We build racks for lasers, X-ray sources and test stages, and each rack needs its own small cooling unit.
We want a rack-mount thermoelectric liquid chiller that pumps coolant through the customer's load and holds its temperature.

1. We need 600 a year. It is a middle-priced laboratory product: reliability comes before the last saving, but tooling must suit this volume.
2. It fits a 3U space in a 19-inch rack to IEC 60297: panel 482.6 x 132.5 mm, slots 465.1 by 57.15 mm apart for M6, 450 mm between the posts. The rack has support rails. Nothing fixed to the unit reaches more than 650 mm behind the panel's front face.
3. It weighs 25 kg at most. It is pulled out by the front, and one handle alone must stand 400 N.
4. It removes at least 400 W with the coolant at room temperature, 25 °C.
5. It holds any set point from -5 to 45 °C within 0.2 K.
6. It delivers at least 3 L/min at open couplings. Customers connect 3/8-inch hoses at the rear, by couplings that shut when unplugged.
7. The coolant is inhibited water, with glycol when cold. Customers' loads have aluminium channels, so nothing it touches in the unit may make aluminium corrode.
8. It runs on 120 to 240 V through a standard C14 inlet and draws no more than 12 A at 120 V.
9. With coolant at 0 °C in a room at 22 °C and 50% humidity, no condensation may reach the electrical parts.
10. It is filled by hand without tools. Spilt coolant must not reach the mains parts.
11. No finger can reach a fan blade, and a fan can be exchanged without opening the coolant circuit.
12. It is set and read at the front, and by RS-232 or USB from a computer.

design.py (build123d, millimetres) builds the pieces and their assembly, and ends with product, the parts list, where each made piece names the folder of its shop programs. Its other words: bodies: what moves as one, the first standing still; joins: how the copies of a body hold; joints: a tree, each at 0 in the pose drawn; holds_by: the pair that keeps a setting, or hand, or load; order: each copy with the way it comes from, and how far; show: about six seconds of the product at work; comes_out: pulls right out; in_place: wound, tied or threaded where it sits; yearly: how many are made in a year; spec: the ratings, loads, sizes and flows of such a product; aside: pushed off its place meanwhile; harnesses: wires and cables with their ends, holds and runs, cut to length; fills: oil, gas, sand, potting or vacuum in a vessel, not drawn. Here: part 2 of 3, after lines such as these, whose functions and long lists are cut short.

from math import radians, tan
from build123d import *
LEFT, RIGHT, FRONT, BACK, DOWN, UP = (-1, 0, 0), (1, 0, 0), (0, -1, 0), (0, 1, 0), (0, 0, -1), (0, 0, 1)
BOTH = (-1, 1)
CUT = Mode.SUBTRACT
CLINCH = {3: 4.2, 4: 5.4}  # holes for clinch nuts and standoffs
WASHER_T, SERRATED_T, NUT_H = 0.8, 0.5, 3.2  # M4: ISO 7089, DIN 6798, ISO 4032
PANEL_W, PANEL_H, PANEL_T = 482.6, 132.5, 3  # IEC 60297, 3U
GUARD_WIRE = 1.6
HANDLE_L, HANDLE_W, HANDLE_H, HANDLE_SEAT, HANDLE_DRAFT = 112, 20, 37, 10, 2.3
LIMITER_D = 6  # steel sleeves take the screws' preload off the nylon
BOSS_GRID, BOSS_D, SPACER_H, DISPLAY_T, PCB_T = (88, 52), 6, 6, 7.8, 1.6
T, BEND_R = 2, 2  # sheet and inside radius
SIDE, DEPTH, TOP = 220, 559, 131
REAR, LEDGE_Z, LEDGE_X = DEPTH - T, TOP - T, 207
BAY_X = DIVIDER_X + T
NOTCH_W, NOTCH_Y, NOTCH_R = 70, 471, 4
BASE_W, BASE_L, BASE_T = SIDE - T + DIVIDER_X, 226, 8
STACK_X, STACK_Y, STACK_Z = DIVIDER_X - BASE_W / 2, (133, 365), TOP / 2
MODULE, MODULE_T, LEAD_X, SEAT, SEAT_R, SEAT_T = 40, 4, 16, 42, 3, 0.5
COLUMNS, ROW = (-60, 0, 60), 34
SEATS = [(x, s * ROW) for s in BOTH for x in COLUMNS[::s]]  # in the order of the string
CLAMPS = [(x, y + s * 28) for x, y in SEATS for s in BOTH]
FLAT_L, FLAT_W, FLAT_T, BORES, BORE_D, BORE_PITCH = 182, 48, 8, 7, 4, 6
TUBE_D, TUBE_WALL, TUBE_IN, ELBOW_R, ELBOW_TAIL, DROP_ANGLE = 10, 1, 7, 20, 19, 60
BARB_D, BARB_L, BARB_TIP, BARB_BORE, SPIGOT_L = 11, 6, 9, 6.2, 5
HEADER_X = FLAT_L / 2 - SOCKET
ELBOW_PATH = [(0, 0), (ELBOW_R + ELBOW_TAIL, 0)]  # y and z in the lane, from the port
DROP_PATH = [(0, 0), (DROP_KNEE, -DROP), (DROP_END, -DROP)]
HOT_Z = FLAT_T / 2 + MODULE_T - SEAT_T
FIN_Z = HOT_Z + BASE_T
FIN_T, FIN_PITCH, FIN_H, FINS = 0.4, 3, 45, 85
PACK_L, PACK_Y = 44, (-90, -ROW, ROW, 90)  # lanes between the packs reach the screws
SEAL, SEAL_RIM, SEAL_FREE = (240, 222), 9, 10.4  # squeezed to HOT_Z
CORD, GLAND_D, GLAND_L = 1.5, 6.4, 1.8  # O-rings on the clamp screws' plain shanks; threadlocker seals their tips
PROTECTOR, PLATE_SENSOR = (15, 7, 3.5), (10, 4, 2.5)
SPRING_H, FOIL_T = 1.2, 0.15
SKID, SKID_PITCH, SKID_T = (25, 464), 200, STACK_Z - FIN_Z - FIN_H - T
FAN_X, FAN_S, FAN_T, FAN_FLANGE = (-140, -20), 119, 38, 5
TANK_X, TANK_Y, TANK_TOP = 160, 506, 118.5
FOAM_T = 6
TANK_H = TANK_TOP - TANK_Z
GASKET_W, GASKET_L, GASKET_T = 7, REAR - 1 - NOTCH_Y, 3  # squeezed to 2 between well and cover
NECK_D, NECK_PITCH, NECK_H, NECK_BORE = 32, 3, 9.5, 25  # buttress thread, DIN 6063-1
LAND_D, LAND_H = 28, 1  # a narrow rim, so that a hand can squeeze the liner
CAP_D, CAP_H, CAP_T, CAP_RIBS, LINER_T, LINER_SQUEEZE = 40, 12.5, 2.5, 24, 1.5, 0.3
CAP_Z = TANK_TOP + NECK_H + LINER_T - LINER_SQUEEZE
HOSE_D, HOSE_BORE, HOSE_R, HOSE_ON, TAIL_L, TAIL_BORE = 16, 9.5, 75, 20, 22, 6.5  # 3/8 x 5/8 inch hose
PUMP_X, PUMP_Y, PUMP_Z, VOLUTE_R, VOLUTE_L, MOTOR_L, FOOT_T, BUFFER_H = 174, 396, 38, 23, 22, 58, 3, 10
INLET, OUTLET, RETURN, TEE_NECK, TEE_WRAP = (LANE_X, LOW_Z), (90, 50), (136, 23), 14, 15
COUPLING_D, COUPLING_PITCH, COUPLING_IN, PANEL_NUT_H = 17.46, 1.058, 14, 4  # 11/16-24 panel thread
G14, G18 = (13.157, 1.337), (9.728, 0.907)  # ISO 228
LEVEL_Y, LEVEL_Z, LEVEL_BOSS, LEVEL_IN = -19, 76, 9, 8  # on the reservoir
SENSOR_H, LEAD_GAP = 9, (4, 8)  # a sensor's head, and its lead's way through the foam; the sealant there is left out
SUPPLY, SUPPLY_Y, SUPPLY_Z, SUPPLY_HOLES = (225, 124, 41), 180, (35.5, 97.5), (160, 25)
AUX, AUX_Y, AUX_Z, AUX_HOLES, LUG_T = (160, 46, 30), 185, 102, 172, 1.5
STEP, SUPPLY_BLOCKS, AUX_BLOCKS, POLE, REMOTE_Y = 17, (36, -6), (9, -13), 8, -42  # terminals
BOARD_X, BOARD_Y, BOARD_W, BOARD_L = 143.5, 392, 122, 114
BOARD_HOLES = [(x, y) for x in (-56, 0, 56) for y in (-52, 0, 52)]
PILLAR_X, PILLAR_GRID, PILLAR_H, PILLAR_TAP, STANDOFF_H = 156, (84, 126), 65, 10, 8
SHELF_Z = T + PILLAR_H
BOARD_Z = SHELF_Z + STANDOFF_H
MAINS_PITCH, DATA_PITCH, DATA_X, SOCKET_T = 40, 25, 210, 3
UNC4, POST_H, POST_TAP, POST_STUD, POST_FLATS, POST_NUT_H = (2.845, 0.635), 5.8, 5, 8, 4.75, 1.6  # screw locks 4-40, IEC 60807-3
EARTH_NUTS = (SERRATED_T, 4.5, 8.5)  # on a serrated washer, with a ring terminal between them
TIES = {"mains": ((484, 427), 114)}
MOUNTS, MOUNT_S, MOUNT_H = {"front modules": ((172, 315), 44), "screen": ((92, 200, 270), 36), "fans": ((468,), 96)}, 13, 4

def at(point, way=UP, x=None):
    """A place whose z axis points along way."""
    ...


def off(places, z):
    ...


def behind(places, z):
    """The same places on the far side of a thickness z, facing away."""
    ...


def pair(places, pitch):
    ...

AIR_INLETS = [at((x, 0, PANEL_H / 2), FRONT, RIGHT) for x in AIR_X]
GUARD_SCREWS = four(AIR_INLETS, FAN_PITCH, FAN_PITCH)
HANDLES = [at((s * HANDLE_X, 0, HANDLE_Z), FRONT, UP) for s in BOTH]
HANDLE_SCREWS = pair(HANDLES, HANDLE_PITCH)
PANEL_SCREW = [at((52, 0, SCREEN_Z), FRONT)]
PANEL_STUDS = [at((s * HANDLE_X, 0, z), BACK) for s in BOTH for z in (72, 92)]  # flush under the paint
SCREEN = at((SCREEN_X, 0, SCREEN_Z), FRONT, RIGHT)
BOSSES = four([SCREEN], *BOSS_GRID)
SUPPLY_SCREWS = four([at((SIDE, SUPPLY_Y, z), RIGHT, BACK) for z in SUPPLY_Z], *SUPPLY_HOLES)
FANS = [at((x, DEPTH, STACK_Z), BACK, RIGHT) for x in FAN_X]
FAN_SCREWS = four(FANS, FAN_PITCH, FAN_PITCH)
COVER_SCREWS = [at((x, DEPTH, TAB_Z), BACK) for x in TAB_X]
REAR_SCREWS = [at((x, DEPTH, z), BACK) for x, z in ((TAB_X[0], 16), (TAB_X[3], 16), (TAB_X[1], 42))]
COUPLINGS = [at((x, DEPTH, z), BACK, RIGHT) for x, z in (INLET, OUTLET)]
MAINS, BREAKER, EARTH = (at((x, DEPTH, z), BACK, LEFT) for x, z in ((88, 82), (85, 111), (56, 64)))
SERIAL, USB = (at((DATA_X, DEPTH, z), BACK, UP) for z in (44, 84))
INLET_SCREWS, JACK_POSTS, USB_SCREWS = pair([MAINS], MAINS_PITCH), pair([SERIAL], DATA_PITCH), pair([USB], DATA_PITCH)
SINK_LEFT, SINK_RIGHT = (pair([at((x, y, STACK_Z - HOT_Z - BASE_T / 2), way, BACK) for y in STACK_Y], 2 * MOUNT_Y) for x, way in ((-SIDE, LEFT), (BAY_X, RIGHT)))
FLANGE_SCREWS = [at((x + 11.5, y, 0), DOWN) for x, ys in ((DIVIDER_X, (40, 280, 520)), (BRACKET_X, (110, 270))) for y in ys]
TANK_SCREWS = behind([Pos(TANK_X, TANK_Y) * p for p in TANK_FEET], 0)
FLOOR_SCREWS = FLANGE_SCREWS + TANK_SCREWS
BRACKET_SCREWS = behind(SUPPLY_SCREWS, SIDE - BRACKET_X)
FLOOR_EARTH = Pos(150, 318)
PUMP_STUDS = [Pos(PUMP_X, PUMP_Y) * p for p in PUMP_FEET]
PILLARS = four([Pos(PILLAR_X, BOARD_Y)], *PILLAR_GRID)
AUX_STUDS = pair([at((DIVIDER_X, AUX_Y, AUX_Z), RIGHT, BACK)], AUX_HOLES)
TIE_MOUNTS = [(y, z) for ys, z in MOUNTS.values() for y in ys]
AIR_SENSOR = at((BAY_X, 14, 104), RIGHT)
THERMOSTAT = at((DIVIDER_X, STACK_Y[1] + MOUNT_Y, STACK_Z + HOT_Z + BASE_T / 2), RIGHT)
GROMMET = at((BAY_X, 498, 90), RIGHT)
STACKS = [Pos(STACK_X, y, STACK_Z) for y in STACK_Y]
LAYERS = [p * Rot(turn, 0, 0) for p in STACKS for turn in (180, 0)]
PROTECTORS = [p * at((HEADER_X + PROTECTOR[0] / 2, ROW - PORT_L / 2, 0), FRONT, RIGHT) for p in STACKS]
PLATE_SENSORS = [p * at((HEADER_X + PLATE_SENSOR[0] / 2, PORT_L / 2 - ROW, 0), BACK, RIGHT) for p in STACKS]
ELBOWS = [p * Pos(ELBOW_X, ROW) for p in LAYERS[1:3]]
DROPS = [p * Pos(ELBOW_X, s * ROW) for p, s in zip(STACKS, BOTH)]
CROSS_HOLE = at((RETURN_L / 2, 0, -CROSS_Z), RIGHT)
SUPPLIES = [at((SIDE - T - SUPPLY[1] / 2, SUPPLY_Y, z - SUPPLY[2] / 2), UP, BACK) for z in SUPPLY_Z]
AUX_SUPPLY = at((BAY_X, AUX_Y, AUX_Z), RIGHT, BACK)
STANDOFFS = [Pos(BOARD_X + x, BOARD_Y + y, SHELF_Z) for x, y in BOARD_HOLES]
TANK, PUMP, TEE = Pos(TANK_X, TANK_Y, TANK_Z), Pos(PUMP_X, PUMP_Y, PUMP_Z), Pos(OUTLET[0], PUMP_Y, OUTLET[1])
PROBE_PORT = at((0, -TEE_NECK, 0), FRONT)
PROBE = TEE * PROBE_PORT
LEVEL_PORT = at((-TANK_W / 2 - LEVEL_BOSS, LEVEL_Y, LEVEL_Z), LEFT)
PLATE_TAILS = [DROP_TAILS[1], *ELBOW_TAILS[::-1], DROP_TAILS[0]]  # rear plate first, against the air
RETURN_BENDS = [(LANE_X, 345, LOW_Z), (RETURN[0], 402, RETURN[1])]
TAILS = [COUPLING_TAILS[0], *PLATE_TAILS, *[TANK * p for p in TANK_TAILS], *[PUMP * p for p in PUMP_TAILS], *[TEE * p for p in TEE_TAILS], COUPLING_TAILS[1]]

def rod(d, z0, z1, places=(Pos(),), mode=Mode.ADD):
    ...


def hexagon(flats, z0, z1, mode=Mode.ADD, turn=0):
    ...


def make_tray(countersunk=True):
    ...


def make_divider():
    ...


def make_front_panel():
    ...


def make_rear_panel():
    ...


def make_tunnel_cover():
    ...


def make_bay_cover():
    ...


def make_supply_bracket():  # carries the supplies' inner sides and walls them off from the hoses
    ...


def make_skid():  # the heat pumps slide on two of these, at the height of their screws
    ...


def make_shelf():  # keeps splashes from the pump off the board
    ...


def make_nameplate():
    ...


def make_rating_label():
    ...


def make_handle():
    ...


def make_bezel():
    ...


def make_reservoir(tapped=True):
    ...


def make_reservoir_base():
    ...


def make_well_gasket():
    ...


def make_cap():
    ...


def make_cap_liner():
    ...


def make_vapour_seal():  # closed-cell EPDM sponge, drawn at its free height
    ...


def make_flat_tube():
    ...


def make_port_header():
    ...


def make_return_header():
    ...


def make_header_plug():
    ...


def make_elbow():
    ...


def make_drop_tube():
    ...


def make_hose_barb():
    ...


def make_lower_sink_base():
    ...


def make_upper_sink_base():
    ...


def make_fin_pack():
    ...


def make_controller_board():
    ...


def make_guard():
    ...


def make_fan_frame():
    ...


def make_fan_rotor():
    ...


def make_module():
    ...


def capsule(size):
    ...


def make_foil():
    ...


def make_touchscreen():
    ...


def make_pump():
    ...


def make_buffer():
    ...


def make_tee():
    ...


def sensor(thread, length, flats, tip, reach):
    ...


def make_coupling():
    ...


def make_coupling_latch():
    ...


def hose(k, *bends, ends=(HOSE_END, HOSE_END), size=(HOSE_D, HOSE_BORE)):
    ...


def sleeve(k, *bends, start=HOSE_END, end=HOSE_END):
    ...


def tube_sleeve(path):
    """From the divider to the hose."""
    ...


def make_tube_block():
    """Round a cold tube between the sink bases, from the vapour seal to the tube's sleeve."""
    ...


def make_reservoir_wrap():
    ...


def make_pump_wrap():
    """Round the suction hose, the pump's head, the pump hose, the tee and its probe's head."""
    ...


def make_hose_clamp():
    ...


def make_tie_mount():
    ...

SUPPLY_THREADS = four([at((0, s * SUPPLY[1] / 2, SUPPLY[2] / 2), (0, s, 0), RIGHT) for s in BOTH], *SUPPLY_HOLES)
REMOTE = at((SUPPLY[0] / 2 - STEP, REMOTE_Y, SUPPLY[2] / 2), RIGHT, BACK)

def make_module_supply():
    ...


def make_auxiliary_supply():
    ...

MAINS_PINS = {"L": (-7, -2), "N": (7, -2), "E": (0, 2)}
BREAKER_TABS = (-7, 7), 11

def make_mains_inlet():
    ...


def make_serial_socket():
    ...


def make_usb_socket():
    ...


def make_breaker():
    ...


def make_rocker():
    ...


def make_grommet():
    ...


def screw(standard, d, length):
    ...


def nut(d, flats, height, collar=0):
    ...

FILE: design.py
def make_pillar():
    with BuildPart() as pillar:
        rod(8.26, 0, PILLAR_H)
        chamfer(pillar.edges().filter_by(GeomType.CIRCLE), 0.56)
        hexagon(7, 0, PILLAR_H, Mode.INTERSECT, 30)
        rod(4, 0, PILLAR_TAP, [Pos(), Pos(0, 0, PILLAR_H - PILLAR_TAP)], CUT)
    return pillar.part


def make_insert():
    with BuildPart() as insert:
        rod(4, -4, 0)
        rod(3, -4, 0, mode=CUT)
    return insert.part


def make_jack_post():
    with BuildPart() as post:
        hexagon(POST_FLATS, 0, POST_H)
        rod(UNC4[0], -POST_STUD, 0)
        rod(UNC4[0], POST_H - POST_TAP, POST_H, mode=CUT)
    return post.part


def clinch_nut(d):
    across, height = {3: (6.3, 1.5), 4: (7.9, 2)}[d]
    with BuildPart() as body:
        rod(across, 0, height)
        rod(CLINCH[d], -0.9, 0)
        rod(d, -0.9, height, mode=CUT)
    return body.part


def ring(d, bore, height):
    with BuildPart() as body:
        rod(d, 0, height)
        if bore:
            rod(bore, 0, height, mode=CUT)
    return body.part


def make_spring_washer():  # DIN 6796, pressed from 1.3 high
    with BuildPart() as washer:
        with BuildSketch(Plane.XZ):
            Polygon((4.5, 0), (4.5, 1), (2.15, SPRING_H), (2.15, SPRING_H - 1), align=None)
        revolve(axis=Axis.Z)
    return washer.part


if __name__ == "__main__":
    guard, handle, fin_pack, module, seal = make_guard(), make_handle(), make_fin_pack(), make_module(), make_vapour_seal()
    flat_tube, port_header, elbow, washer, clamp = make_flat_tube(), make_port_header(), make_elbow(), make_spring_washer(), make_hose_clamp()
    m3_sunk, m4_sunk, m4_cap = screw("ISO10642", 3, 6), screw("ISO10642", 4, 12), screw("ISO4762", 4, 35)
    m3x6, m3x10, m4x10 = (screw("ISO7380", *size) for size in ((3, 6), (3, 10), (4, 10)))
    lock_nut, m3_lock_nut, m4_clinch = nut(4, 7, NUT_H, 1.8), nut(3, 5.5, 2.4, 1.6), clinch_nut(4)
    m4_washer, serrated = ring(9, 4.3, WASHER_T), ring(8, 4.3, SERRATED_T)
    rear_places, earths = REAR_SCREWS + off(COVER_SCREWS, T), behind([EARTH], T) + off([FLOOR_EARTH], T)
    return_headers = [p * at((-HEADER_X, 0, 0), RIGHT, BACK) for p in STACKS]
    panel_nut = T + PANEL_NUT_H - COUPLING_IN  # where the sleeves end on the couplings
    clamp_places = [p * Pos(x, y, FIN_Z) for p in STACKS for x, y in CLAMPS]
    assembly = Compound(children=[
        Location() * make_tray(),  # Tray-1
        Location() * make_divider(),  # Divider-1
        Location() * make_front_panel(),  # Front panel-1
        Location() * make_rear_panel(),  # Rear panel-1
        Location() * make_tunnel_cover(),  # Tunnel cover-1
        Location() * make_bay_cover(),  # Bay cover-1
        *[p * m4_clinch for p in behind(HANDLE_SCREWS, PANEL_T + T)],  # Handle nut
        *[p * m4_clinch for p in behind(COVER_SCREWS[::3] + REAR_SCREWS[:2], 2 * T)],  # Tray nut
        *[p * m4_clinch for p in behind([COVER_SCREWS[1], REAR_SCREWS[2]], 2 * T) + behind(PANEL_SCREW, PANEL_T + T) + behind([AIR_SENSOR], T)],  # Divider nut
        behind(COVER_SCREWS, T)[2] * m4_clinch,  # Cover nut-1
        *[p * clinch_nut(3) for p in behind(FLANGE_SCREWS, 2 * T)],  # Floor nut
        *[p * ring(4, 0, 12) for p in PANEL_STUDS],  # Panel stud
        *[p * m4_washer for p in off(PANEL_STUDS, PANEL_T + T)],  # Panel washer
        *[p * lock_nut for p in off(PANEL_STUDS, PANEL_T + T + WASHER_T)],  # Panel nut
        *[p * ring(4, 0, 10) for p in PILLARS],  # Pillar stud
        *[p * ring(4, 0, 6) for p in PUMP_STUDS],  # Pump stud
        *[p * m3_sunk for p in FLOOR_SCREWS],  # Floor screw
        *[p * serrated for p in earths + rear_places],  # Serrated washer
        *[p * m4x10 for p in off(rear_places, SERRATED_T)],  # Rear screw
        *[p * m4_sunk for p in GUARD_SCREWS + PANEL_SCREW],  # Front screw
        *[p * guard for p in behind(AIR_INLETS, PANEL_T) + FANS],  # Guard
        *[p * lock_nut for p in behind(GUARD_SCREWS, PANEL_T + GUARD_WIRE)],  # Guard nut
        *[p * handle for p in HANDLES],  # Handle
        *[p * ring(LIMITER_D, 4.3, HANDLE_SEAT) for p in HANDLE_SCREWS],  # Handle sleeve
        *[p * m4_washer for p in off(HANDLE_SCREWS, HANDLE_SEAT)],  # Handle washer
        *[p * screw("ISO4762", 4, 20) for p in off(HANDLE_SCREWS, HANDLE_SEAT + WASHER_T)],  # Handle screw
        SCREEN * make_bezel(),  # Bezel-1
        SCREEN * make_touchscreen(),  # Touchscreen-1
        *[p * ring(10, BOSS_D + 0.2, SPACER_H) for p in behind(BOSSES, PANEL_T)],  # Spacer
        *[p * screw("TAPPING", 2.9, 9.5) for p in behind(BOSSES, PANEL_T + SPACER_H + PCB_T)],  # Screen screw
        at((134, 0, 22.5), FRONT, RIGHT) * make_nameplate(),  # Nameplate-1
        at((SIDE, 508, 61), RIGHT, BACK) * make_rating_label(),  # Rating label-1
        *[p * Pos(0, s * ROW) * flat_tube for p in STACKS for s in BOTH],  # Flat tube
        *[p * at((HEADER_X, ROW, 0), LEFT, BACK) * port_header for p in LAYERS],  # Port header
        *[p * make_return_header() for p in return_headers],  # Return header
        *[p * CROSS_HOLE * make_header_plug() for p in return_headers],  # Header plug
        *[p * elbow for p in ELBOWS],  # Elbow
        *[p * make_drop_tube() for p in DROPS],  # Drop tube
        *[p * make_hose_barb() for p in off(PLATE_TAILS[::-1], TAIL_L - BARB_L)],  # Hose barb
        *[p * Pos(x, y, FLAT_T / 2) * module for p in LAYERS for x, y in SEATS],  # Peltier module
        *[p * capsule(PROTECTOR) for p in PROTECTORS],  # Plate protector
        *[p * capsule(PLATE_SENSOR) for p in PLATE_SENSORS],  # Plate sensor
        *[p * seal for p in LAYERS],  # Vapour seal
        *[p * make_lower_sink_base() for p in off(LAYERS[::2], HOT_Z)],  # Lower sink base
        *[p * make_upper_sink_base() for p in off(LAYERS[1::2], HOT_Z)],  # Upper sink base
        *[p * Pos((1 - FINS) * FIN_PITCH / 2, y - PACK_L / 2, FIN_Z) * fin_pack for p in LAYERS for y in PACK_Y],  # Fin pack
        *[p * Torus((4 + CORD) / 2, CORD / 2) for p in off(clamp_places, -GLAND_L / 2)],  # Screw seal
        *[p * washer for p in clamp_places],  # Spring washer
        *[p * m4_cap for p in off(clamp_places, SPRING_H)],  # Clamp screw
        *[p * Pos(0, -(BASE_L + FOIL_T) / 2) * make_foil() for p in STACKS],  # Foil tape
        *[p * make_skid() for p in pair([Pos(STACK_X, sum(STACK_Y) / 2, T)], SKID_PITCH)],  # Skid
        *[p * m4x10 for p in SINK_LEFT + SINK_RIGHT],  # Sink screw
        *[p * make_fan_frame() for p in behind(FANS, T)],  # Fan frame
        *[p * make_fan_rotor() for p in behind(FANS, T)],  # Fan rotor
        *[p * screw("TAPPING", 4.8, 13) for p in off(FAN_SCREWS, GUARD_WIRE)],  # Fan screw
        TANK * make_reservoir(),  # Reservoir-1
        TANK * make_reservoir_base(),  # Reservoir base-1
        *[p * make_insert() for p in off(TANK_SCREWS, -T)],  # Reservoir insert
        Pos(TANK_X, NOTCH_Y + GASKET_L, LEDGE_Z) * make_well_gasket(),  # Well gasket-1
        Pos(TANK_X, TANK_Y, CAP_Z) * make_cap(),  # Cap-1
        Pos(TANK_X, TANK_Y, CAP_Z) * make_cap_liner(),  # Cap liner-1
        TANK * LEVEL_PORT * sensor(G14[0], LEVEL_IN, 17, 9, 20),  # Level switch-1
        PUMP * make_pump(),  # Pump-1
        *[p * make_buffer() for p in off(PUMP_STUDS, T)],  # Buffer
        *[p * lock_nut for p in off(PUMP_STUDS, T + BUFFER_H + FOOT_T)],  # Pump nut
        TEE * make_tee(),  # Tee-1
        PROBE * sensor(G18[0], 7, 13, 3, 11),  # Supply probe-1
        *[p * make_coupling() for p in COUPLINGS],  # Coupling
        *[p * make_coupling_latch() for p in COUPLINGS],  # Coupling latch
        *[p * nut(COUPLING_D, 21, PANEL_NUT_H) for p in behind(COUPLINGS, T)],  # Coupling nut
        Location() * hose(0),  # Inlet hose-1
        Location() * hose(1),  # Link hose-1
        Location() * hose(2, *RETURN_BENDS),  # Return hose-1
        Location() * hose(3),  # Suction hose-1
        Location() * hose(4),  # Pump hose-1
        Location() * hose(5),  # Outlet hose-1
        *[p * clamp for p in off(TAILS, TAIL_L / 2)],  # Hose clamp
        Location() * sleeve(0, start=panel_nut),  # Inlet sleeve-1
        Location() * sleeve(1),  # Link sleeve-1
        Location() * sleeve(2, *RETURN_BENDS, end=FOAM_T),  # Return sleeve-1
        Location() * sleeve(5, start=TEE_WRAP - HOSE_D / 2, end=panel_nut),  # Outlet sleeve-1
        *[p * tube_sleeve(ELBOW_PATH) for p in ELBOWS],  # Elbow sleeve
        *[p * tube_sleeve(DROP_PATH) for p in DROPS],  # Drop sleeve
        *[p * make_tube_block() for p in ELBOWS + DROPS],  # Tube block
        TANK * make_reservoir_wrap(),  # Reservoir wrap-1
        Location() * make_pump_wrap(),  # Pump wrap-1
        *[at((BAY_X, *p), RIGHT, BACK) * make_tie_mount() for p in TIE_MOUNTS],  # Tie mount
        *[p * make_module_supply() for p in SUPPLIES],  # Module supply
        *[p * m3_sunk for p in SUPPLY_SCREWS],  # Supply screw
        Location() * make_supply_bracket(),  # Supply bracket-1
        *[p * m3x6 for p in BRACKET_SCREWS],  # Bracket screw
        AUX_SUPPLY * make_auxiliary_supply(),  # Auxiliary supply-1
        *[p * ring(3, 0, 10) for p in AUX_STUDS],  # Auxiliary stud
        *[p * m3_lock_nut for p in off(AUX_STUDS, T + LUG_T)],  # Auxiliary nut
        *[p * make_pillar() for p in off(PILLARS, T)],  # Pillar
        Pos(BOARD_X, BOARD_Y, SHELF_Z) * make_shelf(),  # Shelf-1
        *[p * m4x10 for p in off(PILLARS, SHELF_Z + T)],  # Shelf screw
        *[p * ring(CLINCH[3], 3, STANDOFF_H) for p in STANDOFFS],  # Standoff
        Pos(BOARD_X, BOARD_Y, BOARD_Z) * make_controller_board(),  # Controller board-1
        *[p * m3x6 for p in off(STANDOFFS, STANDOFF_H + PCB_T)],  # Board screw
        MAINS * make_mains_inlet(),  # Mains inlet-1
        BREAKER * make_breaker(),  # Breaker-1
        BREAKER * Pos(0, 0, 1.1) * make_rocker(),  # Rocker-1
        SERIAL * make_serial_socket(),  # Serial socket-1
        USB * Pos(0, 0, -T - SOCKET_T) * make_usb_socket(),  # USB socket-1
        *[p * screw("ISO10642", 3, 10) for p in off(INLET_SCREWS, SOCKET_T)],  # Inlet screw
        *[p * m3x10 for p in USB_SCREWS],  # Socket screw
        *[p * m3_lock_nut for p in behind([p * Rot(0, 0, 90) for p in INLET_SCREWS], T)],  # Socket nut
        *[p * make_jack_post() for p in off(JACK_POSTS, SOCKET_T)],  # Jack post
        *[p * nut(UNC4[0], POST_FLATS, POST_NUT_H) for p in behind(JACK_POSTS, T)],  # Jack nut
        EARTH * screw("ISO7380", 4, 20),  # Earth stud-1
        FLOOR_EARTH * ring(4, 0, 15),  # Floor earth stud-1
        *[p * nut(4, 7, NUT_H) for p in off(earths, EARTH_NUTS[0]) + off(earths[:1], EARTH_NUTS[1])],  # Earth nut
        *[p * lock_nut for p in off(earths[:1], EARTH_NUTS[2]) + off(earths[1:], EARTH_NUTS[1])],  # Earth lock nut
        AIR_SENSOR * sensor(4, 6, 7, 2.5, 16),  # Air sensor-1
        THERMOSTAT * sensor(4, 6, 12, 4, 6),  # Thermostat-1
        GROMMET * make_grommet(),  # Grommet-1
    ])


def n(piece, first, last=None):
    """Names of copies: the first so many, or first to last."""
    return [f"{piece}-{k}" for k in (range(first, last + 1) if last else range(1, first + 1))]


def share(piece, each, k):
    """The copies that belong to the kth of several like assemblies."""
    return n(piece, k * each + 1, (k + 1) * each)


def put(copies, way=None, travel=30):
    return {"put": copies, "from": way, "travel": travel} if way else {"put": copies}


def lead(copies, *path):
    return {"put": copies, "path": path}


def made(material, finish, *names, **more):
    return {name: {"folder": name.lower().replace(" ", "_"), "material": material, "finish": finish, **more} for name in names}


def unit(name, material, finish, grams, **more):
    return {"bought": name, "material": material, "finish": finish, "grams": grams, **more}


def standard(name, *names):
    return {piece: {"bought": name, "finish": "stainless steel"} for piece in names}


def threads(male, size, z0, z1, places=(Pos(),)):
    return [{"male": male, "d": size[0], "pitch": size[1], "from": a.position, "to": b.position} for a, b in zip(off(places, z0), off(places, z1))]


def heat_pump_steps(k):
    lower, upper = 2 * k, 2 * k + 1
    return [
        {"group": f"cold plate {k + 1}", "steps": [
            put(share("Return header", 1, k)), put(share("Header plug", 1, k), BACK), put(share("Flat tube", 2, k), RIGHT),
            put(share("Port header", 2, k), RIGHT), put(share("Elbow", 1, k) + share("Drop tube", 1, k), RIGHT),
            *[put([c], p.z_axis.direction, 10) for c, p in zip(share("Hose barb", 2, k), PLATE_TAILS[::-1][2 * k:])]]},
        {"group": f"upper sink {k + 1}", "steps": [
            put(share("Upper sink base", 1, k)), put(share("Fin pack", 4, upper), UP), put(share("Peltier module", 6, upper), DOWN)]},  # they cling by thermal grease
        {"group": f"heat pump {k + 1}", "steps": [
            put(share("Lower sink base", 1, k)), put(share("Fin pack", 4, lower), DOWN), put(share("Vapour seal", 1, lower), UP),
            put(share("Peltier module", 6, lower), UP), put([f"@cold plate {k + 1}"], UP), put(share("Plate protector", 1, k) + share("Plate sensor", 1, k), UP),
            put(share("Vapour seal", 1, upper), UP), put([f"@upper sink {k + 1}"], UP), put(share("Screw seal", 12, k), UP, 60),
            put(share("Spring washer", 12, k), UP, 60), put(share("Clamp screw", 12, k), UP, 90), put(share("Foil tape", 1, k), FRONT)]}]


def slid(k, y):
    """A heat pump pushed along the tunnel, before it is screwed."""
    return {c: (0, y, 0) for group in heat_pump_steps(k) for step in group["steps"] for c in step["put"] if c[0] != "@"}


# ---- Wiring
def terminal(copy, by, place, pins=None, **more):
    """A wire end that leaves along the place's z; its pins stand along x, or where they are named."""
    where = {"pins": {name: (place * Pos(*p)).position for name, p in pins.items()}} if pins else {"row": place.x_axis.direction}
    return {"on": copy, "by": by, "at": place.position, "out": place.z_axis.direction, **where, **more}


def barrier(k, poles):
    """The mains or the output block of a supply: lower, upper, auxiliary."""
    copy, place = [*n("Module supply", 2), "Auxiliary supply-1"][k], [*SUPPLIES, AUX_SUPPLY][k]
    (length, _, height), blocks = (SUPPLY, SUPPLY_BLOCKS) if k < 2 else (AUX, AUX_BLOCKS)
    middle = at(((length - STEP) / 2, blocks[poles != "LNE"], height / 2), RIGHT, BACK)
    pins = {name: ((i - (len(poles) - 1) / 2) * POLE, 0) for i, name in enumerate(poles)}
    return terminal(copy, "ring M3.5", place * middle, pins, row=place.z_axis.direction, after=f"Module supply-{k % 2 + 1}")


def module_lead(layer, k, pole):
    x, y = SEATS[k]
    side = y / ROW
    edge = at((x - pole * side * LEAD_X, y - side * MODULE / 2, (FLAT_T + MODULE_T) / 2), (0, -side, 0))
    return terminal(f"Peltier module-{6 * layer + k + 1}", "lead", LAYERS[layer] * edge)


def inlet_tabs(poles):
    pins = {name: (MAINS_PINS[name][0], 0) for name in poles}
    return terminal("Mains inlet-1", "spade 6.3", MAINS * at((0, MAINS_PINS[poles[0]][1], -20), DOWN, RIGHT), pins)


def breaker_tabs(k):
    pins = {"L": (0, BREAKER_TABS[1] / 2), "N": (0, -BREAKER_TABS[1] / 2)}
    return terminal("Breaker-1", "spade 6.3", BREAKER * at((BREAKER_TABS[0][k], 0, -22), DOWN, RIGHT), pins)


def earth_ring(k, way):
    return terminal("Earth stud-1", "ring M4", at(off([EARTH], -T - EARTH_NUTS[k] - NUT_H)[0].position, way, FRONT))


def plug(ref):
    return {"board": "Controller board-1", "ref": ref, "after": "Board screw-1", "keyed": "label"}


def ties(name, bundle):
    ys, z = (TIES | MOUNTS)[name]
    x, anchors = (BAY_X + MOUNT_H, [f"Tie mount-{TIE_MOUNTS.index((y, z)) + 1}" for y in ys]) if name in MOUNTS else (BAY_X, ["Divider-1"] * len(ys))
    return {f"tie {k}": {"tie": c, "at": (x + bundle / 2, y, z), "along": BACK, "after": "Drop sleeve-1"} for k, (y, c) in enumerate(zip(ys, anchors), 1)}


def harness(name, ends, runs, wires, holds=None, after="Board screw-1"):
    return {"name": name, "after": after, "ends": ends, "holds": holds or {}, "runs": runs, "wires": wires}


def cores(end, size, amps, first=1, pins="1234", **colours):
    """Wires from the board's plug to an end, pin after pin: each net and its colour."""
    return [[RAILS.get(net, net), f"board.{first + k}", f"{end}.{pins[k]}", f"{size} {colour}", amps] for k, (net, colour) in enumerate(colours.items())]


def pigtail(name, ref, end, via, size, amps, **colours):
    wires = cores("unit", size, amps, pins=list(end.get("pins", "123")), **colours)
    return harness(name, {"unit": end, "board": plug(ref)}, [{"via": ["unit", *via, "board"], "cover": "twisted"}], wires, after=end["on"])


def module_links(layer):
    # Six modules in series; each link is two leads, soldered and sleeved
    return [harness(f"Link {layer + 1}-{k + 1}", {"minus": module_lead(layer, k, -1), "plus": module_lead(layer, k + 1, 1)}, [["minus", 29 if k == 2 else 38, "plus"]],
                    [[f"LINK_{layer + 1}_{k + 1}", "minus.1", "plus.1", "AWG20 PTFE black", 5.5]], after=f"Peltier module-{6 * layer + 1}") for k in range(5)]


def module_feed(k, via, holds=None):
    """A heat pump's two strings, its protector and its plate sensor, on one plug."""
    leads = {f"{colour} {layer + 1}": module_lead(layer, seat, pole) | ({"after": f"@upper sink {k + 1}"} if layer % 2 else {})
             for colour, seat, pole in (("black", 5, -1), ("red", 0, 1)) for layer in (2 * k, 2 * k + 1)}
    capsules = {name: terminal(f"Plate {name}-{k + 1}", "lead", places[k] * at((size[0] / 2, 0, size[2] / 2), RIGHT, BACK), pitch=1.2, after=f"Plate {name}-{k + 1}")
                for name, places, size in (("protector", PROTECTORS, PROTECTOR), ("sensor", PLATE_SENSORS, PLATE_SENSOR))}
    sides = {name: {"at": (STACK_X + SEAL[0] / 2 + x, STACK_Y[k], STACK_Z), "along": RIGHT} for name, x in (("gather", -SEAL_RIM - 1), ("outside", 4))}
    return harness(f"Heat pump {k + 1}", {**leads, **capsules, "board": plug(f"J{2 * k + 1}")},
                   [*[[name, 43, "gather"] for name in leads], ["sensor", 18, "gather"], ["protector", 13, "gather", 14.5, "outside"], {"via": ["outside", *via, "board"], "cover": "braid"}],
                   [*[[f"{name[:-2].upper()}_{'AB'[k]}", f"board.{pin}", f"{name}.1", f"AWG20 PTFE {name[:-2]}", 5.5] for pin, name in zip((3, 4, 7, 8), leads)],
                    *[[CUT_OUTS[k + i], f"board.{pin}", f"protector.{i + 1}", "AWG24 PTFE white", 0.1] for i, pin in enumerate((1, 5))],
                    [f"PLATE_{'AB'[k]}", "board.2", "sensor.1", "AWG26 PTFE blue", 0.01], ["GND", "board.6", "sensor.2", "AWG26 PTFE blue", 0.01]],
                   sides | (holds or {}), f"Peltier module-{12 * k + 1}")


def sensor_lead(copy, place):
    return terminal(copy, "lead", place * Pos(0, 0, SENSOR_H))


def fan_lead(k):
    return terminal(f"Fan frame-{k + 1}", "lead", at((FAN_X[k] + 54, REAR - FAN_T, STACK_Z - 36), FRONT, UP))


CUT_OUTS = ("LOOP_A", "LOOP_B", "SAFE")  # after the sink's thermostat and after each plate's protector, all in series
RAILS = {"V5": "+5V", "V12": "+12V"}
MAINS_CORES = {"L": "1.5 mm2 brown", "N": "1.5 mm2 blue", "E": "1.5 mm2 green-yellow"}
HARNESSES = [
    *[link for layer in range(4) for link in module_links(layer)],
    module_feed(0, [65, (50, 134, 62), "tie 1", 145, (57, 244, 45), "tie 2", 140, (66, 350, 52), (72, 355, 100), (84, 356, 115)], ties("front modules", 5)),
    module_feed(1, [115, (54, 367, 76), (66, 385, 104), (82, 404, 116)]),
    harness("Earth", {"inlet": inlet_tabs("E"), "stud": earth_ring(0, UP)}, [["inlet", 85, (75, 514, 93), (58, 535, 98), "stud"]],
            [["PE", "inlet.E", "stud.1", MAINS_CORES["E"]]], after="Earth nut-1"),
    harness("Inlet", {"inlet": inlet_tabs("LN"), "breaker": breaker_tabs(0)}, [["inlet", 55, "breaker"]],
            [[f"{pole}_IN", f"inlet.{pole}", f"breaker.{pole}", MAINS_CORES[pole], 10.2] for pole in "LN"], after="Earth nut-1"),
    # Crimped splices give each supply and the tray wires of their own, one to a terminal
    harness("Mains", {"breaker": breaker_tabs(1), "stud": earth_ring(1, (-1, 0, 3)),
                      "splice": {"by": "splice", "at": (52, 385, 114), "along": FRONT, "pins": {pole: (52, 385, 108 + 6 * k) for k, pole in enumerate("LNE")}},
                      "auxiliary": barrier(2, "LNE"), "upper": barrier(1, "LNE"), "lower": barrier(0, "LNE"),
                      "floor": terminal("Floor earth stud-1", "ring M4", FLOOR_EARTH * at((0, 0, T + EARTH_NUTS[0] + NUT_H), LEFT, UP), after="Earth nut-2")},
            [["breaker", 58, "tie 1"], ["stud", 90, (48, 530, 108), "tie 1", 59, "tie 2", 45, "splice", 37, "fork", 90, "auxiliary"],
             ["fork", 95, (95, 325, 106), "upper"], ["fork", 80, (82, 322, 95), "low fork", 51, "lower"], ["low fork", 95, (96, 316, 28), (112, 317, 10), "floor"]],
            [*[["PE", "splice.E", end, MAINS_CORES["E"]] for end in ("stud.1", "auxiliary.E", "upper.E", "lower.E", "floor.1")],
             *[[pole, f"splice.{pole}", f"{end}.{pole}", MAINS_CORES[pole], amps] for pole in "LN"
               for end, amps in (("breaker", 10.2), ("auxiliary", 0.6), ("upper", 4.8), ("lower", 4.8))]],
            {**ties("mains", 6.4), "fork": {"at": (56, 350, 114), "along": FRONT}, "low fork": {"at": (94, 316, 66), "along": (1, 0, -3)}}, after="Earth nut-3"),
    pigtail("Lower supply", "J2", barrier(0, "+-"), [172, (155, 316, 60), (146, 330, 106), (115, 369, 117)], "AWG14", 11, DC_A="red", RETURN_A="black"),
    pigtail("Upper supply", "J4", barrier(1, "+-"), [172, (158, 347, 110), (115, 419, 117)], "AWG14", 11, DC_B="red", RETURN_B="black"),
    pigtail("12 V", "J6", barrier(2, "+-"), [120, (82, 303, 84), (125, 325, 92)], "AWG18", 5, VIN="yellow", GND="black"),
    harness("Supply control", {"board": plug("J8"),
                               **{f"supply {k}": terminal(f"Module supply-{k}", "JST XH 2", p * REMOTE * Pos(0, 0, 7)) for k, p in enumerate(SUPPLIES, 1)}},
            [["board", 30, "fork", 80, "supply 1"], ["fork", 37, "supply 2"]],
            cores("supply 1", "AWG26", 0.01, SET_A="white", GND="black") + cores("supply 2", "AWG26", 0.01, 3, SET_B="grey", GND="black"),
            {"fork": {"at": (190, 319, 95), "along": FRONT}}),
    harness("Screen", {"board": plug("J5"), "air": sensor_lead("Air sensor-1", AIR_SENSOR),
                       "screen": terminal("Touchscreen-1", "JST XH 4", behind([SCREEN], PANEL_T + SPACER_H + PCB_T + 7)[0])},
            [["screen", 120, "fork"], ["air", 60, "fork", 70, (58, 70, 48), "tie 1", 110, (47, 146, 36), "tie 2", 72, (48, 235, 36), "tie 3", 135, (76, 305, 41), (90, 327, 60), (98, 326, 86), "board"]],
            cores("screen", "AWG24", 0.2, V5="red", SCREEN_RX="yellow", SCREEN_TX="blue", GND="black") + cores("air", "AWG26", 0.01, 5, AIR="white", GND="black"),
            {**ties("screen", 4.6), "fork": {"at": (72, 55, 80), "along": (0, 1, -1)}}),
    pigtail("Pump", "J7", terminal("Pump-1", "lead", PUMP * at((4, -MOTOR_L, 8), FRONT)), [70, (174, 322, 74)], "AWG22", 1.8, V12="red", PUMP_LOW="black", PUMP_TACH="yellow"),
    pigtail("Thermostat", "J10", sensor_lead("Thermostat-1", THERMOSTAT), [65], "AWG22", 0.1, V12="red", LOOP_A="red"),
    pigtail("Probe", "J9", sensor_lead("Supply probe-1", PROBE), [115, (104, 350, 52), (128, 328, 62), (126, 326, 86)], "AWG26", 0.01, PROBE="white", GND="black"),
    harness("Fans", {"fan 1": fan_lead(0), "fan 2": fan_lead(1), "board 1": plug("J11"), "board 2": plug("J12")},
            [["fan 1", 60, "tape 1", 52, "tape 2", 70, "join"],
             ["fan 2", 40, "join", 90, (28, 498, 84), off([GROMMET], 6)[0].position, "tie 1", 65, "fork", 30, "board 1"], ["fork", 44, "board 2"]],
            [[net, f"board {k}.{pin}", f"fan {k}.{pin}", f"AWG22 {colour}", amps] for k in (1, 2) for pin, (net, colour, amps) in
             enumerate((("GND", "black", 1.5), ("FAN_12V", "red", 1.5), (f"TACH_{k}", "yellow", 0.01), ("FAN_PWM", "blue", 0.01)), 1)],
            {**{f"tape {k}": {"by": "tape", "on": "Tray-1", "at": (x, 497, T + 2), "along": RIGHT} for k, x in ((1, -50), (2, 0))},
             **ties("fans", 5.4), "join": {"at": (27, 498, 55), "along": UP}, "fork": {"at": (100, 448, 107), "along": RIGHT}}),
    pigtail("Level", "J13", sensor_lead("Level switch-1", TANK * LEVEL_PORT), [100, (92, 474, 87), (125, 454, 92)], "AWG26", 0.02, V5="red", LEVEL="white", GND="black"),
    pigtail("RS-232", "J14", terminal("Serial socket-1", "solder", behind([SERIAL], 6)[0], {pin: (2.77 * (int(pin) - 3), 1.42) for pin in "235"}),
            [165, (212, 500, 56), (210, 458, 90)], "AWG26", 0.01, TXD="yellow", RXD="blue", GND="black"),
    {**harness("USB", {"socket": terminal("USB socket-1", "lead", behind([USB], 16)[0]), "board": plug("J15")},
               [["socket", 140, (212, 480, 96), (200, 452, 112), "board"]], []),
     "cables": [{"kind": "4x0.08 screened cable", "d": 3.4, "from": "board", "to": "socket",
                 "cores": [[net, str(k), str(k), colour, 0.01] for k, (net, colour) in
                           enumerate((("VBUS", "red"), ("USB_DM", "white"), ("USB_DP", "green"), ("GND", "black"), ("GND", "bare")), 1)]}]},
]

M3, M4 = (3, 0.5), (4, 0.7)
NECK_THREAD = threads(True, (NECK_D, NECK_PITCH), TANK_H, TANK_H + NECK_H - LAND_H)
CAP_THREAD = threads(False, (NECK_D, NECK_PITCH), CAP_T - CAP_H, 0)
HOSES = {"Inlet hose": 16, "Link hose": 19, "Return hose": 55, "Suction hose": 9, "Pump hose": 8, "Outlet hose": 22}  # grams
SLEEVES = {"Inlet sleeve": 3, "Link sleeve": 3, "Return sleeve": 9, "Outlet sleeve": 4}
PLATE_TUBES = ["Drop tube-1", *n("Elbow", 2), "Drop tube-2"]
CIRCUIT = ["Coupling-1", *PLATE_TUBES[::-1], *["Reservoir-1"] * 2, *["Pump-1"] * 2, *["Tee-1"] * 2, "Coupling-2"]  # what the hose tails belong to
STUDS = n("Pillar stud", 4) + n("Pump stud", 4) + ["Floor earth stud-1"]
SINK_BASES = [f"{side} sink base-{k}" for k in (1, 2) for side in ("Lower", "Upper")]
FAN = "axial fan 119 x 119 x 38, 12 V 18 W, 330 m3/h, four-wire"
ROCKER = "rocker switch with thermal circuit breaker, 2-pole, 250 V 12 A, cut-out 30.2 x 22.2"
COUPLING = "quick coupling body 3/8 inch, valved, panel mount, hose tail 9.5"
SLEEVE = "closed-cell foam pipe insulation {} x 6, slit, self-adhesive, cut to length"
TAPE = "closed-cell foam insulating tape 50 x 3, self-adhesive, two layers"
PAINT = "#b4b8c2 paint"

product = {
    "name": "Rack-mount thermoelectric chiller",
    "yearly": 600,
    "pieces": {
        **made("aluminium 5052-H32", PAINT, "Tray", "Front panel", "Rear panel", "Tunnel cover", "Bay cover"),
        **made("aluminium 5052-H32", "aluminium", "Divider", "Shelf", "Supply bracket"),
        **made("aluminium 6061-T6", "aluminium", "Port header", "Return header", "Header plug", "Hose barb", "Lower sink base", "Upper sink base"),
        **made("aluminium 6063-T6", "aluminium", "Flat tube", "Elbow", "Drop tube"),
        **made("phenolic laminate", "brown plastic", "Skid"),
        **made("aluminium 1050-H14", "aluminium", "Fin pack"),
        **made("PA6-GF30", "black plastic", "Handle"),
        **made("ABS", "#4c4f5c plastic", "Bezel"),
        **made("PC", "black plastic", "Nameplate"),
        **made("PET", "white plastic", "Rating label"),
        **made("PP", "white plastic", "Reservoir", threads=NECK_THREAD),
        **made("PP", "white plastic", "Reservoir base"),
        **made("PP", "white plastic", "Cap", threads=CAP_THREAD),
        **made("rubber EPDM", "black rubber", "Cap liner"),
        **made("foam", "black rubber", "Vapour seal", "Well gasket"),
        **made("FR4", "green plastic", "Controller board"),
        "Peltier module": unit("Peltier module 40 x 40 x 4, 127 couples, 1.25 ohm, edge sealed, run at 8 V 5.5 A at most", "alumina ceramic", "white ceramic", 25),
        "Plate protector": unit("bimetal thermal cut-out, 70 C, opens when hot, insulated case 15 x 7 x 3.5, with leads", "PBT-GF30", "white plastic", 1.5),
        "Plate sensor": unit("NTC surface temperature sensor 10k, insulated case 10 x 4 x 2.5, with leads", "PBT-GF30", "black plastic", 0.5),
        "Screw seal": {"bought": "ORING 4x1.5"},
        "Foil tape": unit("aluminium foil tape, self-adhesive, cut to size", "aluminium", "aluminium", 3),
        "Guard": unit("wire fan guard 120, holes 105", "steel", "chrome", 24),
        "Fan frame": unit(FAN, "PBT-GF30", "black plastic", 220),
        "Fan rotor": unit(FAN, "PBT-GF30", "black plastic", 140),
        "Touchscreen": unit("colour touchscreen display module 3.5 inch, backlit, serial, 5 V 1 W", "glass", "#4a9be8 plastic", 70),
        "Pump": unit("centrifugal pump, magnetic drive, brushless 12 V 22 W with tachometer lead, 1 bar shut off, 6 L/min free, hose tails 9.5", "PPO", "black plastic", 330),
        "Buffer": unit("rubber buffer mount 15 x 10 M4, stud 10 mm and tapped hole", "rubber on steel plates", "black rubber", 6, threads=threads(False, M4, 0, 5) + threads(True, M4, BUFFER_H, BUFFER_H + 10)),
        "Tee": unit("hose tee G1/8 x 9.5 x 9.5, thread on the run", "PA6", "white plastic", 7, threads=threads(False, G18, 0, -9, [PROBE_PORT])),
        "Supply probe": unit("NTC temperature probe 10k, G1/8, with sealant", "stainless steel 316", "stainless steel", 14, threads=threads(True, G18, 0, -7)),
        "Level switch": unit("optical level sensor 5 V, G1/4, with sealant", "PSU", "black plastic", 8, threads=threads(True, G14, 0, -LEVEL_IN)),
        "Air sensor": unit("NTC air temperature sensor 10k, M4", "stainless steel 304", "stainless steel", 3, threads=threads(True, M4, 0, -6)),
        "Thermostat": unit("bimetal thermostat cut-out, 80 C, opens when hot, M4 stud", "aluminium", "aluminium", 4, threads=threads(True, M4, 0, -6)),
        "Coupling": unit(COUPLING, "acetal (POM)", "white plastic", 14, threads=threads(True, (COUPLING_D, COUPLING_PITCH), 0, -COUPLING_IN)),
        "Coupling latch": unit(COUPLING, "stainless steel 316", "stainless steel", 4),
        "Coupling nut": unit("panel nut 11/16-24", "stainless steel 304", "stainless steel", 4, threads=threads(False, (COUPLING_D, COUPLING_PITCH), 0, PANEL_NUT_H)),
        **{name: unit("nitrile hose 9.5 x 16, 10 bar, cut to length", "rubber NBR", "black rubber", grams, flexible=True) for name, grams in HOSES.items()},
        "Hose clamp": unit("ear hose clamp 17.0", "stainless steel 304", "stainless steel", 2),
        **{name: unit(SLEEVE.format(HOSE_D), "foam", "black rubber", grams, flexible=True) for name, grams in SLEEVES.items()},
        "Elbow sleeve": unit(SLEEVE.format(TUBE_D), "foam", "black rubber", 0.7, flexible=True),
        "Drop sleeve": unit(SLEEVE.format(TUBE_D), "foam", "black rubber", 1.5, flexible=True),
        "Tube block": unit("closed-cell foam block 22 x 14 x 11, bored 10 and slit", "foam", "black rubber", 0.2, flexible=True),
        "Reservoir wrap": unit(TAPE, "foam", "black rubber", 18, flexible=True),
        "Pump wrap": unit(TAPE, "foam", "black rubber", 6, flexible=True),
        "Tie mount": unit("cable tie mount 13 x 13, self-adhesive", "PA6", "white plastic", 0.4),
        "Module supply": unit("enclosed power supply 100-240 V to 0-48 V 600 W, constant current 0-12.5 A programmed by 0-5 V, fused, own fans, 225 x 124 x 41", "aluminium", "aluminium", 1100, threads=threads(False, M3, 0, -5, SUPPLY_THREADS)),
        "Auxiliary supply": unit("enclosed power supply 100-240 V to 12 V 100 W, fused, case 160 x 46 x 30, lugs with holes 172 apart", "aluminium", "aluminium", 230),
        "Mains inlet": unit("IEC appliance inlet C14, 10 A 250 V, 15 A 125 V, screwed, 6.3 mm tabs", "PA6", "black plastic", 12),
        "Breaker": unit(ROCKER, "PA6", "white plastic", 18),
        "Rocker": unit(ROCKER, "PA6", "red plastic", 4),
        "Serial socket": unit("D-sub 9 panel socket, solder cups", "steel", "zinc steel", 8),
        "Jack post": unit("D-sub jack post 4-40 UNC, hexagon 4.75 x 5.8, stud 8", "steel", "zinc steel", 1, threads=threads(True, UNC4, 0, -POST_STUD) + threads(False, UNC4, POST_H, POST_H - POST_TAP)),
        "Jack nut": unit("small hexagon nut 4-40 UNC, 4.75 x 1.6", "steel", "zinc steel", 0.2, threads=threads(False, UNC4, 0, POST_NUT_H)),
        "USB socket": unit("USB-B panel socket with lead, M3 nuts in its ears", "PVC", "black plastic", 8, threads=threads(False, M3, 0, SOCKET_T, pair([Pos()], DATA_PITCH))),
        "Grommet": unit("rubber grommet for a 16 mm hole, 16 x 12, 2 mm panel", "rubber", "black rubber", 1.5, flexible=True),
        "Spacer": unit("nylon spacer 10 x 6.2 x 6", "PA6", "white plastic", 0.3),

        "Handle sleeve": unit("compression limiter M4, 6 x 4.3 x 10", "stainless steel 304", "stainless steel", 1.1),
        "Pillar": unit("hexagon standoff M4 x 65, female-female, 7 across flats, brass", "brass", "brass", 20, threads=threads(False, M4, 0, PILLAR_TAP) + threads(False, M4, PILLAR_H, PILLAR_H - PILLAR_TAP)),
        "Spring washer": unit("conical spring washer DIN 6796 M4, 9 x 4.3 x 1", "stainless spring steel 301", "stainless steel", 0.4),
        "Serrated washer": unit("serrated lock washer DIN 6798 M4, 8 x 4.3 x 0.5", "stainless spring steel 301", "stainless steel", 0.14),
        **standard("CLINCH M4", "Handle nut", "Tray nut", "Divider nut", "Cover nut"),
        **standard("CLINCH M3", "Floor nut"),
        "Reservoir insert": {"bought": "INSERT M3x4"},
        **standard("STUD M3x10", "Auxiliary stud"),
        **standard("STUD M4x15", "Floor earth stud"),
        "Panel stud": {"bought": "STUD M4x12", "finish": PAINT},
        **standard("STUD M4x10", "Pillar stud"),
        **standard("STUD M4x6", "Pump stud"),
        **standard("STANDOFF M3x8", "Standoff"),
        # Pillars, buffers and machine screws that have no lock nut or lock washer take threadlocker
        **standard("ISO10642 M3x6", "Floor screw", "Supply screw"),
        **standard("ISO10642 M3x10", "Inlet screw"),
        **standard("ISO10642 M4x12", "Front screw"),
        **standard("ISO7380 M3x6", "Board screw", "Bracket screw"),
        **standard("ISO7380 M3x10", "Socket screw"),
        **standard("ISO7380 M4x10", "Rear screw", "Sink screw", "Shelf screw"),
        **standard("TAPPING 4.8x13", "Fan screw"),  # into the fan's frame, so that it lifts out with the rear panel in place
        **standard("ISO7380 M4x20", "Earth stud"),
        **standard("ISO4762 M4x20", "Handle screw"),
        **standard("ISO4762 M4x35", "Clamp screw"),
        **standard("TAPPING 2.9x9.5", "Screen screw"),
        **standard("ISO10511 M4", "Guard nut", "Panel nut", "Pump nut", "Earth lock nut"),
        **standard("ISO10511 M3", "Socket nut", "Auxiliary nut"),
        **standard("ISO4032 M4", "Earth nut"),
        **standard("ISO7089 M4", "Handle washer", "Panel washer"),
    },
    "bodies": {"chassis": ["Tray-1"], "cap": ["Cap-1", "Cap liner-1"], "rocker": ["Rocker-1"],
               **{f"rotor {k}": [f"Fan rotor-{k}"] for k in (1, 2)}, **{f"latch {k}": [f"Coupling latch-{k}"] for k in (1, 2)}},
    "joins": [
        *[[c, "Tray-1", "press"] for c in n("Handle nut", 4) + n("Tray nut", 4) + STUDS],
        *[[c, "Divider-1", "press"] for c in n("Divider nut", 4) + n("Floor nut", 3) + n("Auxiliary stud", 2)],
        *[[c, "Front panel-1", "press"] for c in n("Panel stud", 4)],
        *[[c, "Supply bracket-1", "press"] for c in n("Floor nut", 4, 5)],
        *[[c, "Reservoir base-1", "press"] for c in n("Reservoir insert", 4)],
        *[[c, "Shelf-1", "press"] for c in n("Standoff", len(BOARD_HOLES))],
        ["Cover nut-1", "Rear panel-1", "press"], ["Cap liner-1", "Cap-1", "press"],
        ["Breaker-1", "Rear panel-1", "snap"], ["Grommet-1", "Divider-1", "snap"],
        ["Nameplate-1", "Front panel-1", "glue"], ["Rating label-1", "Tray-1", "glue"], ["Well gasket-1", "Bay cover-1", "glue"],
        *[[c, "Tray-1", "glue"] for c in n("Skid", 2)], *[[c, "Divider-1", "glue"] for c in n("Tie mount", len(TIE_MOUNTS))],
        ["Reservoir-1", "Reservoir base-1", "weld"],  # hot gas and PP rod, a fillet on the base's ledge
        *[[*two, "braze"] for k, tube in enumerate(PLATE_TUBES, 1) for two in ((f"Flat tube-{k}", f"Port header-{k}"), (tube, f"Port header-{k}"), (f"Hose barb-{k}", tube))],
        *[[c, f"Return header-{k + 1}", "braze"] for k in (0, 1) for c in share("Flat tube", 2, k) + share("Header plug", 1, k)],
        *[[c, SINK_BASES[k], "glue"] for k in range(4) for c in share("Fin pack", 4, k)],  # filled epoxy
        *[[f"Foil tape-{k // 2 + 1}", base, "glue"] for k, base in enumerate(SINK_BASES)],
        *[[f"{piece}-{k}", f"Port header-{2 * k - i}", "glue"] for k in (1, 2) for i, piece in enumerate(("Plate protector", "Plate sensor"))],  # filled epoxy
        *[[c, c.replace("sleeve", "hose"), "glue"] for name in SLEEVES for c in n(name, 1)],  # their ends are bonded against vapour
        *[[c, tube, "glue"] for c, tube in zip(n("Elbow sleeve", 2) + n("Drop sleeve", 2) + n("Tube block", 4), 2 * (n("Elbow", 2) + n("Drop tube", 2)))],
        ["Pump wrap-1", "Pump-1", "glue"],  # the reservoir's wrap sticks to itself
        *[[c, f"{name}-1", "clamp"] for k, name in enumerate(HOSES) for c in share("Hose clamp", 2, k) + CIRCUIT[2 * k:2 * k + 2]],
    ],
    "joints": [
        {"name": "cap", "type": "screw", "on": "chassis", "moves": "cap", "at": [TANK_X, TANK_Y, CAP_Z], "axis": UP, "pitch": NECK_PITCH, "range": [0, 1080], "comes_out": True},
        {"name": "power", "type": "hinge", "on": "chassis", "moves": "rocker", "at": off([BREAKER], 1.1)[0].position, "axis": UP, "range": [0, 16], "holds_by": ["Rocker-1", "Breaker-1"]},
        *[{"name": f"fan {k}", "type": "hinge", "on": "chassis", "moves": f"rotor {k}", "at": p.position, "axis": FRONT} for k, p in enumerate(behind(FANS, T), 1)],
        *[{"name": f"latch {k}", "type": "slide", "on": "chassis", "moves": f"latch {k}", "at": p.position, "axis": LEFT, "range": [0, 1.5]} for k, p in enumerate(off(COUPLINGS, 20.5), 1)],
    ],
    "order": [
        *heat_pump_steps(0), *heat_pump_steps(1),
        *[{"group": name, "steps": [put([f"{name}-1"]), put(share("Hose clamp", 2, k), TAILS[2 * k].z_axis.direction, 150)]} for k, name in enumerate(HOSES) if name != "Return hose"],
        {"group": "pump unit", "steps": [
            put(["Reservoir base-1"]), put(n("Reservoir insert", 4), DOWN), put(["Reservoir-1"], UP), put(["Level switch-1"], LEFT, 40),
            put(["@Suction hose"], FRONT), put(["Pump-1"], FRONT), put(["@Pump hose"], LEFT), put(["Tee-1"], LEFT), put(["Supply probe-1"], FRONT),
            *[{"put": [c], "in_place": "wound"} for c in ("Reservoir wrap-1", "Pump wrap-1")]]},
        {"group": "divider", "steps": [
            put(["Divider-1"]), lead(n("Divider nut", 2), (0, -5, 0), (40, 0, 0)), lead(["Divider nut-3"], (0, 5, 0), (40, 0, 0)),
            put(["Divider nut-4"] + n("Auxiliary stud", 2), LEFT), lead(n("Floor nut", 3), (0, 0, 5), (40, 0, 0)),
            put(["Grommet-1", "Auxiliary supply-1", "Air sensor-1"] + n("Tie mount", len(TIE_MOUNTS)), RIGHT, 60), put(n("Auxiliary nut", 2), RIGHT, 60)]},
        {"group": "supplies", "steps": [
            put(["Supply bracket-1"]), put(n("Floor nut", 4, 5), UP, 130),
            *[step for k in (0, 1) for step in (put(share("Module supply", 1, k), RIGHT), put(share("Bracket screw", 4, k), LEFT))]]},
        {"group": "bay cover", "steps": [put(["Bay cover-1"]), put(["Well gasket-1"], DOWN)]},
        {"group": "shelf", "steps": [put(["Shelf-1"]), put(n("Standoff", len(BOARD_HOLES)), DOWN)]},
        {"group": "rear", "steps": [
            put(["Rear panel-1"]), put(["Cover nut-1"], FRONT), *[put([f"Fan frame-{k}", f"Fan rotor-{k}"], FRONT, 50) for k in (1, 2)],
            put(n("Guard", 3, 4), BACK), put(n("Fan screw", 8), BACK),
            *[step for c, screws, nuts in (("Mains inlet-1", "Inlet screw", "Socket nut"), ("Serial socket-1", "Jack post", "Jack nut"))
              for step in (put([c], BACK, 40), put(n(screws, 2), BACK), put(n(nuts, 2), FRONT, 50))],
            put(["USB socket-1"], FRONT), put(n("Socket screw", 2), BACK), put(["Breaker-1", "Rocker-1"], BACK, 40),
            put(["Earth stud-1"], BACK, 40), *[put([c], FRONT, 50) for c in ("Serrated washer-1", "Earth nut-1", "Earth nut-3", "Earth lock nut-1")],
            *[put([f"Coupling-{k}", f"Coupling latch-{k}"], BACK, 70) for k in (1, 2)], put(n("Coupling nut", 2), FRONT, 50),
            put(["@Inlet hose"], FRONT, 50), put(["@Outlet hose"], FRONT, 50)]},  # the clamps at the couplings are closed on the bench
        {"group": "front", "steps": [
            put(["Front panel-1"]), put(n("Panel stud", 4), FRONT), put(n("Guard", 2), BACK), put(n("Front screw", 8), FRONT), put(n("Guard nut", 8), BACK),
            put(["Bezel-1", "Nameplate-1"], FRONT), put(n("Spacer", 4), BACK), put(["Touchscreen-1"], BACK), put(n("Screen screw", 4), BACK)]},
        put(["Tray-1"]), put(STUDS, DOWN),
        *[lead(share("Handle nut", 2, k), (0, 10, 0), (-30 * s, 0, 0), (0, 0, 140)) for k, s in enumerate(BOTH)],
        *[lead(n("Tray nut", 4)[k::2], (0, -8, 0), (-30 * s, 0, 0), (0, 0, 140)) for k, s in enumerate(BOTH)],
        put(n("Skid", 2), UP, 140), put(["@front"], FRONT),
        *[lead(share(piece, 2, k), (0, 20, 0), (-30 * s, 0, 0), (0, 0, 140)) for piece in ("Panel washer", "Panel nut") for k, s in enumerate(BOTH)],
        *[lead([f"@heat pump {k}"], (15, 0, 0), (0, 0, 140)) for k in (1, 2)],
        lead(["@divider"], (32, 0, 0), (0, 0, 140)),
        {**lead(["@Link hose"], (0, 17, 0), (40, 0, 0), (0, 0, 100)), "aside": slid(0, -4) | slid(1, 38)},
        put(n("Sink screw", 4), LEFT), lead(n("Sink screw", 5, 8) + ["Thermostat-1"], (60, 0, 0), (0, 0, 100)),
        put(n("Floor screw", 3), DOWN), put(["Front screw-9"], FRONT),  # its bare countersink earths the panel
        lead(n("Buffer", 4), (0, 0, 12), (-10, 0, 0), (0, 0, 130)), put(["@pump unit"], UP, 140), put(n("Floor screw", 6, 9), DOWN), put(n("Pump nut", 4), UP, 140),
        put(["@rear"], BACK, 160), put(n("Serrated washer", 3, 5), BACK), put(n("Rear screw", 3), BACK),
        # The return hose takes its clamps first, is led in by hand and pushed onto its tails
        *[{"put": copies, "in_place": "threaded"} for copies in (["Return hose-1"], share("Hose clamp", 2, 2))],
        # The slit blocks are pushed in through the divider's openings after the leak test
        *[put([c], RIGHT) for c in n("Tube block", 4)],
        # The slit sleeves then go on from the side
        *[put([c], RIGHT) for c in ["Inlet sleeve-1", "Link sleeve-1", *n("Elbow sleeve", 2)]], put(["Outlet sleeve-1"], UP),
        *[{"put": [c], "in_place": "wound"} for c in ["Return sleeve-1", *n("Drop sleeve", 2)]],
        lead(["@supplies"], (-12, 0, 0), (0, 0, 140)), put(n("Supply screw", 8), RIGHT), put(n("Floor screw", 4, 5), DOWN),
        *[put([c], UP, 140) for c in ("Serrated washer-2", "Earth nut-2", "Earth lock nut-2")], put(n("Pillar", 4), UP, 140),
        put(["@shelf"], UP, 80), put(n("Shelf screw", 4), UP, 80), put(["Controller board-1"], UP, 80), put(n("Board screw", len(BOARD_HOLES)), UP, 80),
        put(n("Handle", 2), FRONT), put(n("Handle sleeve", 4), FRONT, 50), put(n("Handle washer", 4), FRONT), put(n("Handle screw", 4), FRONT, 50),
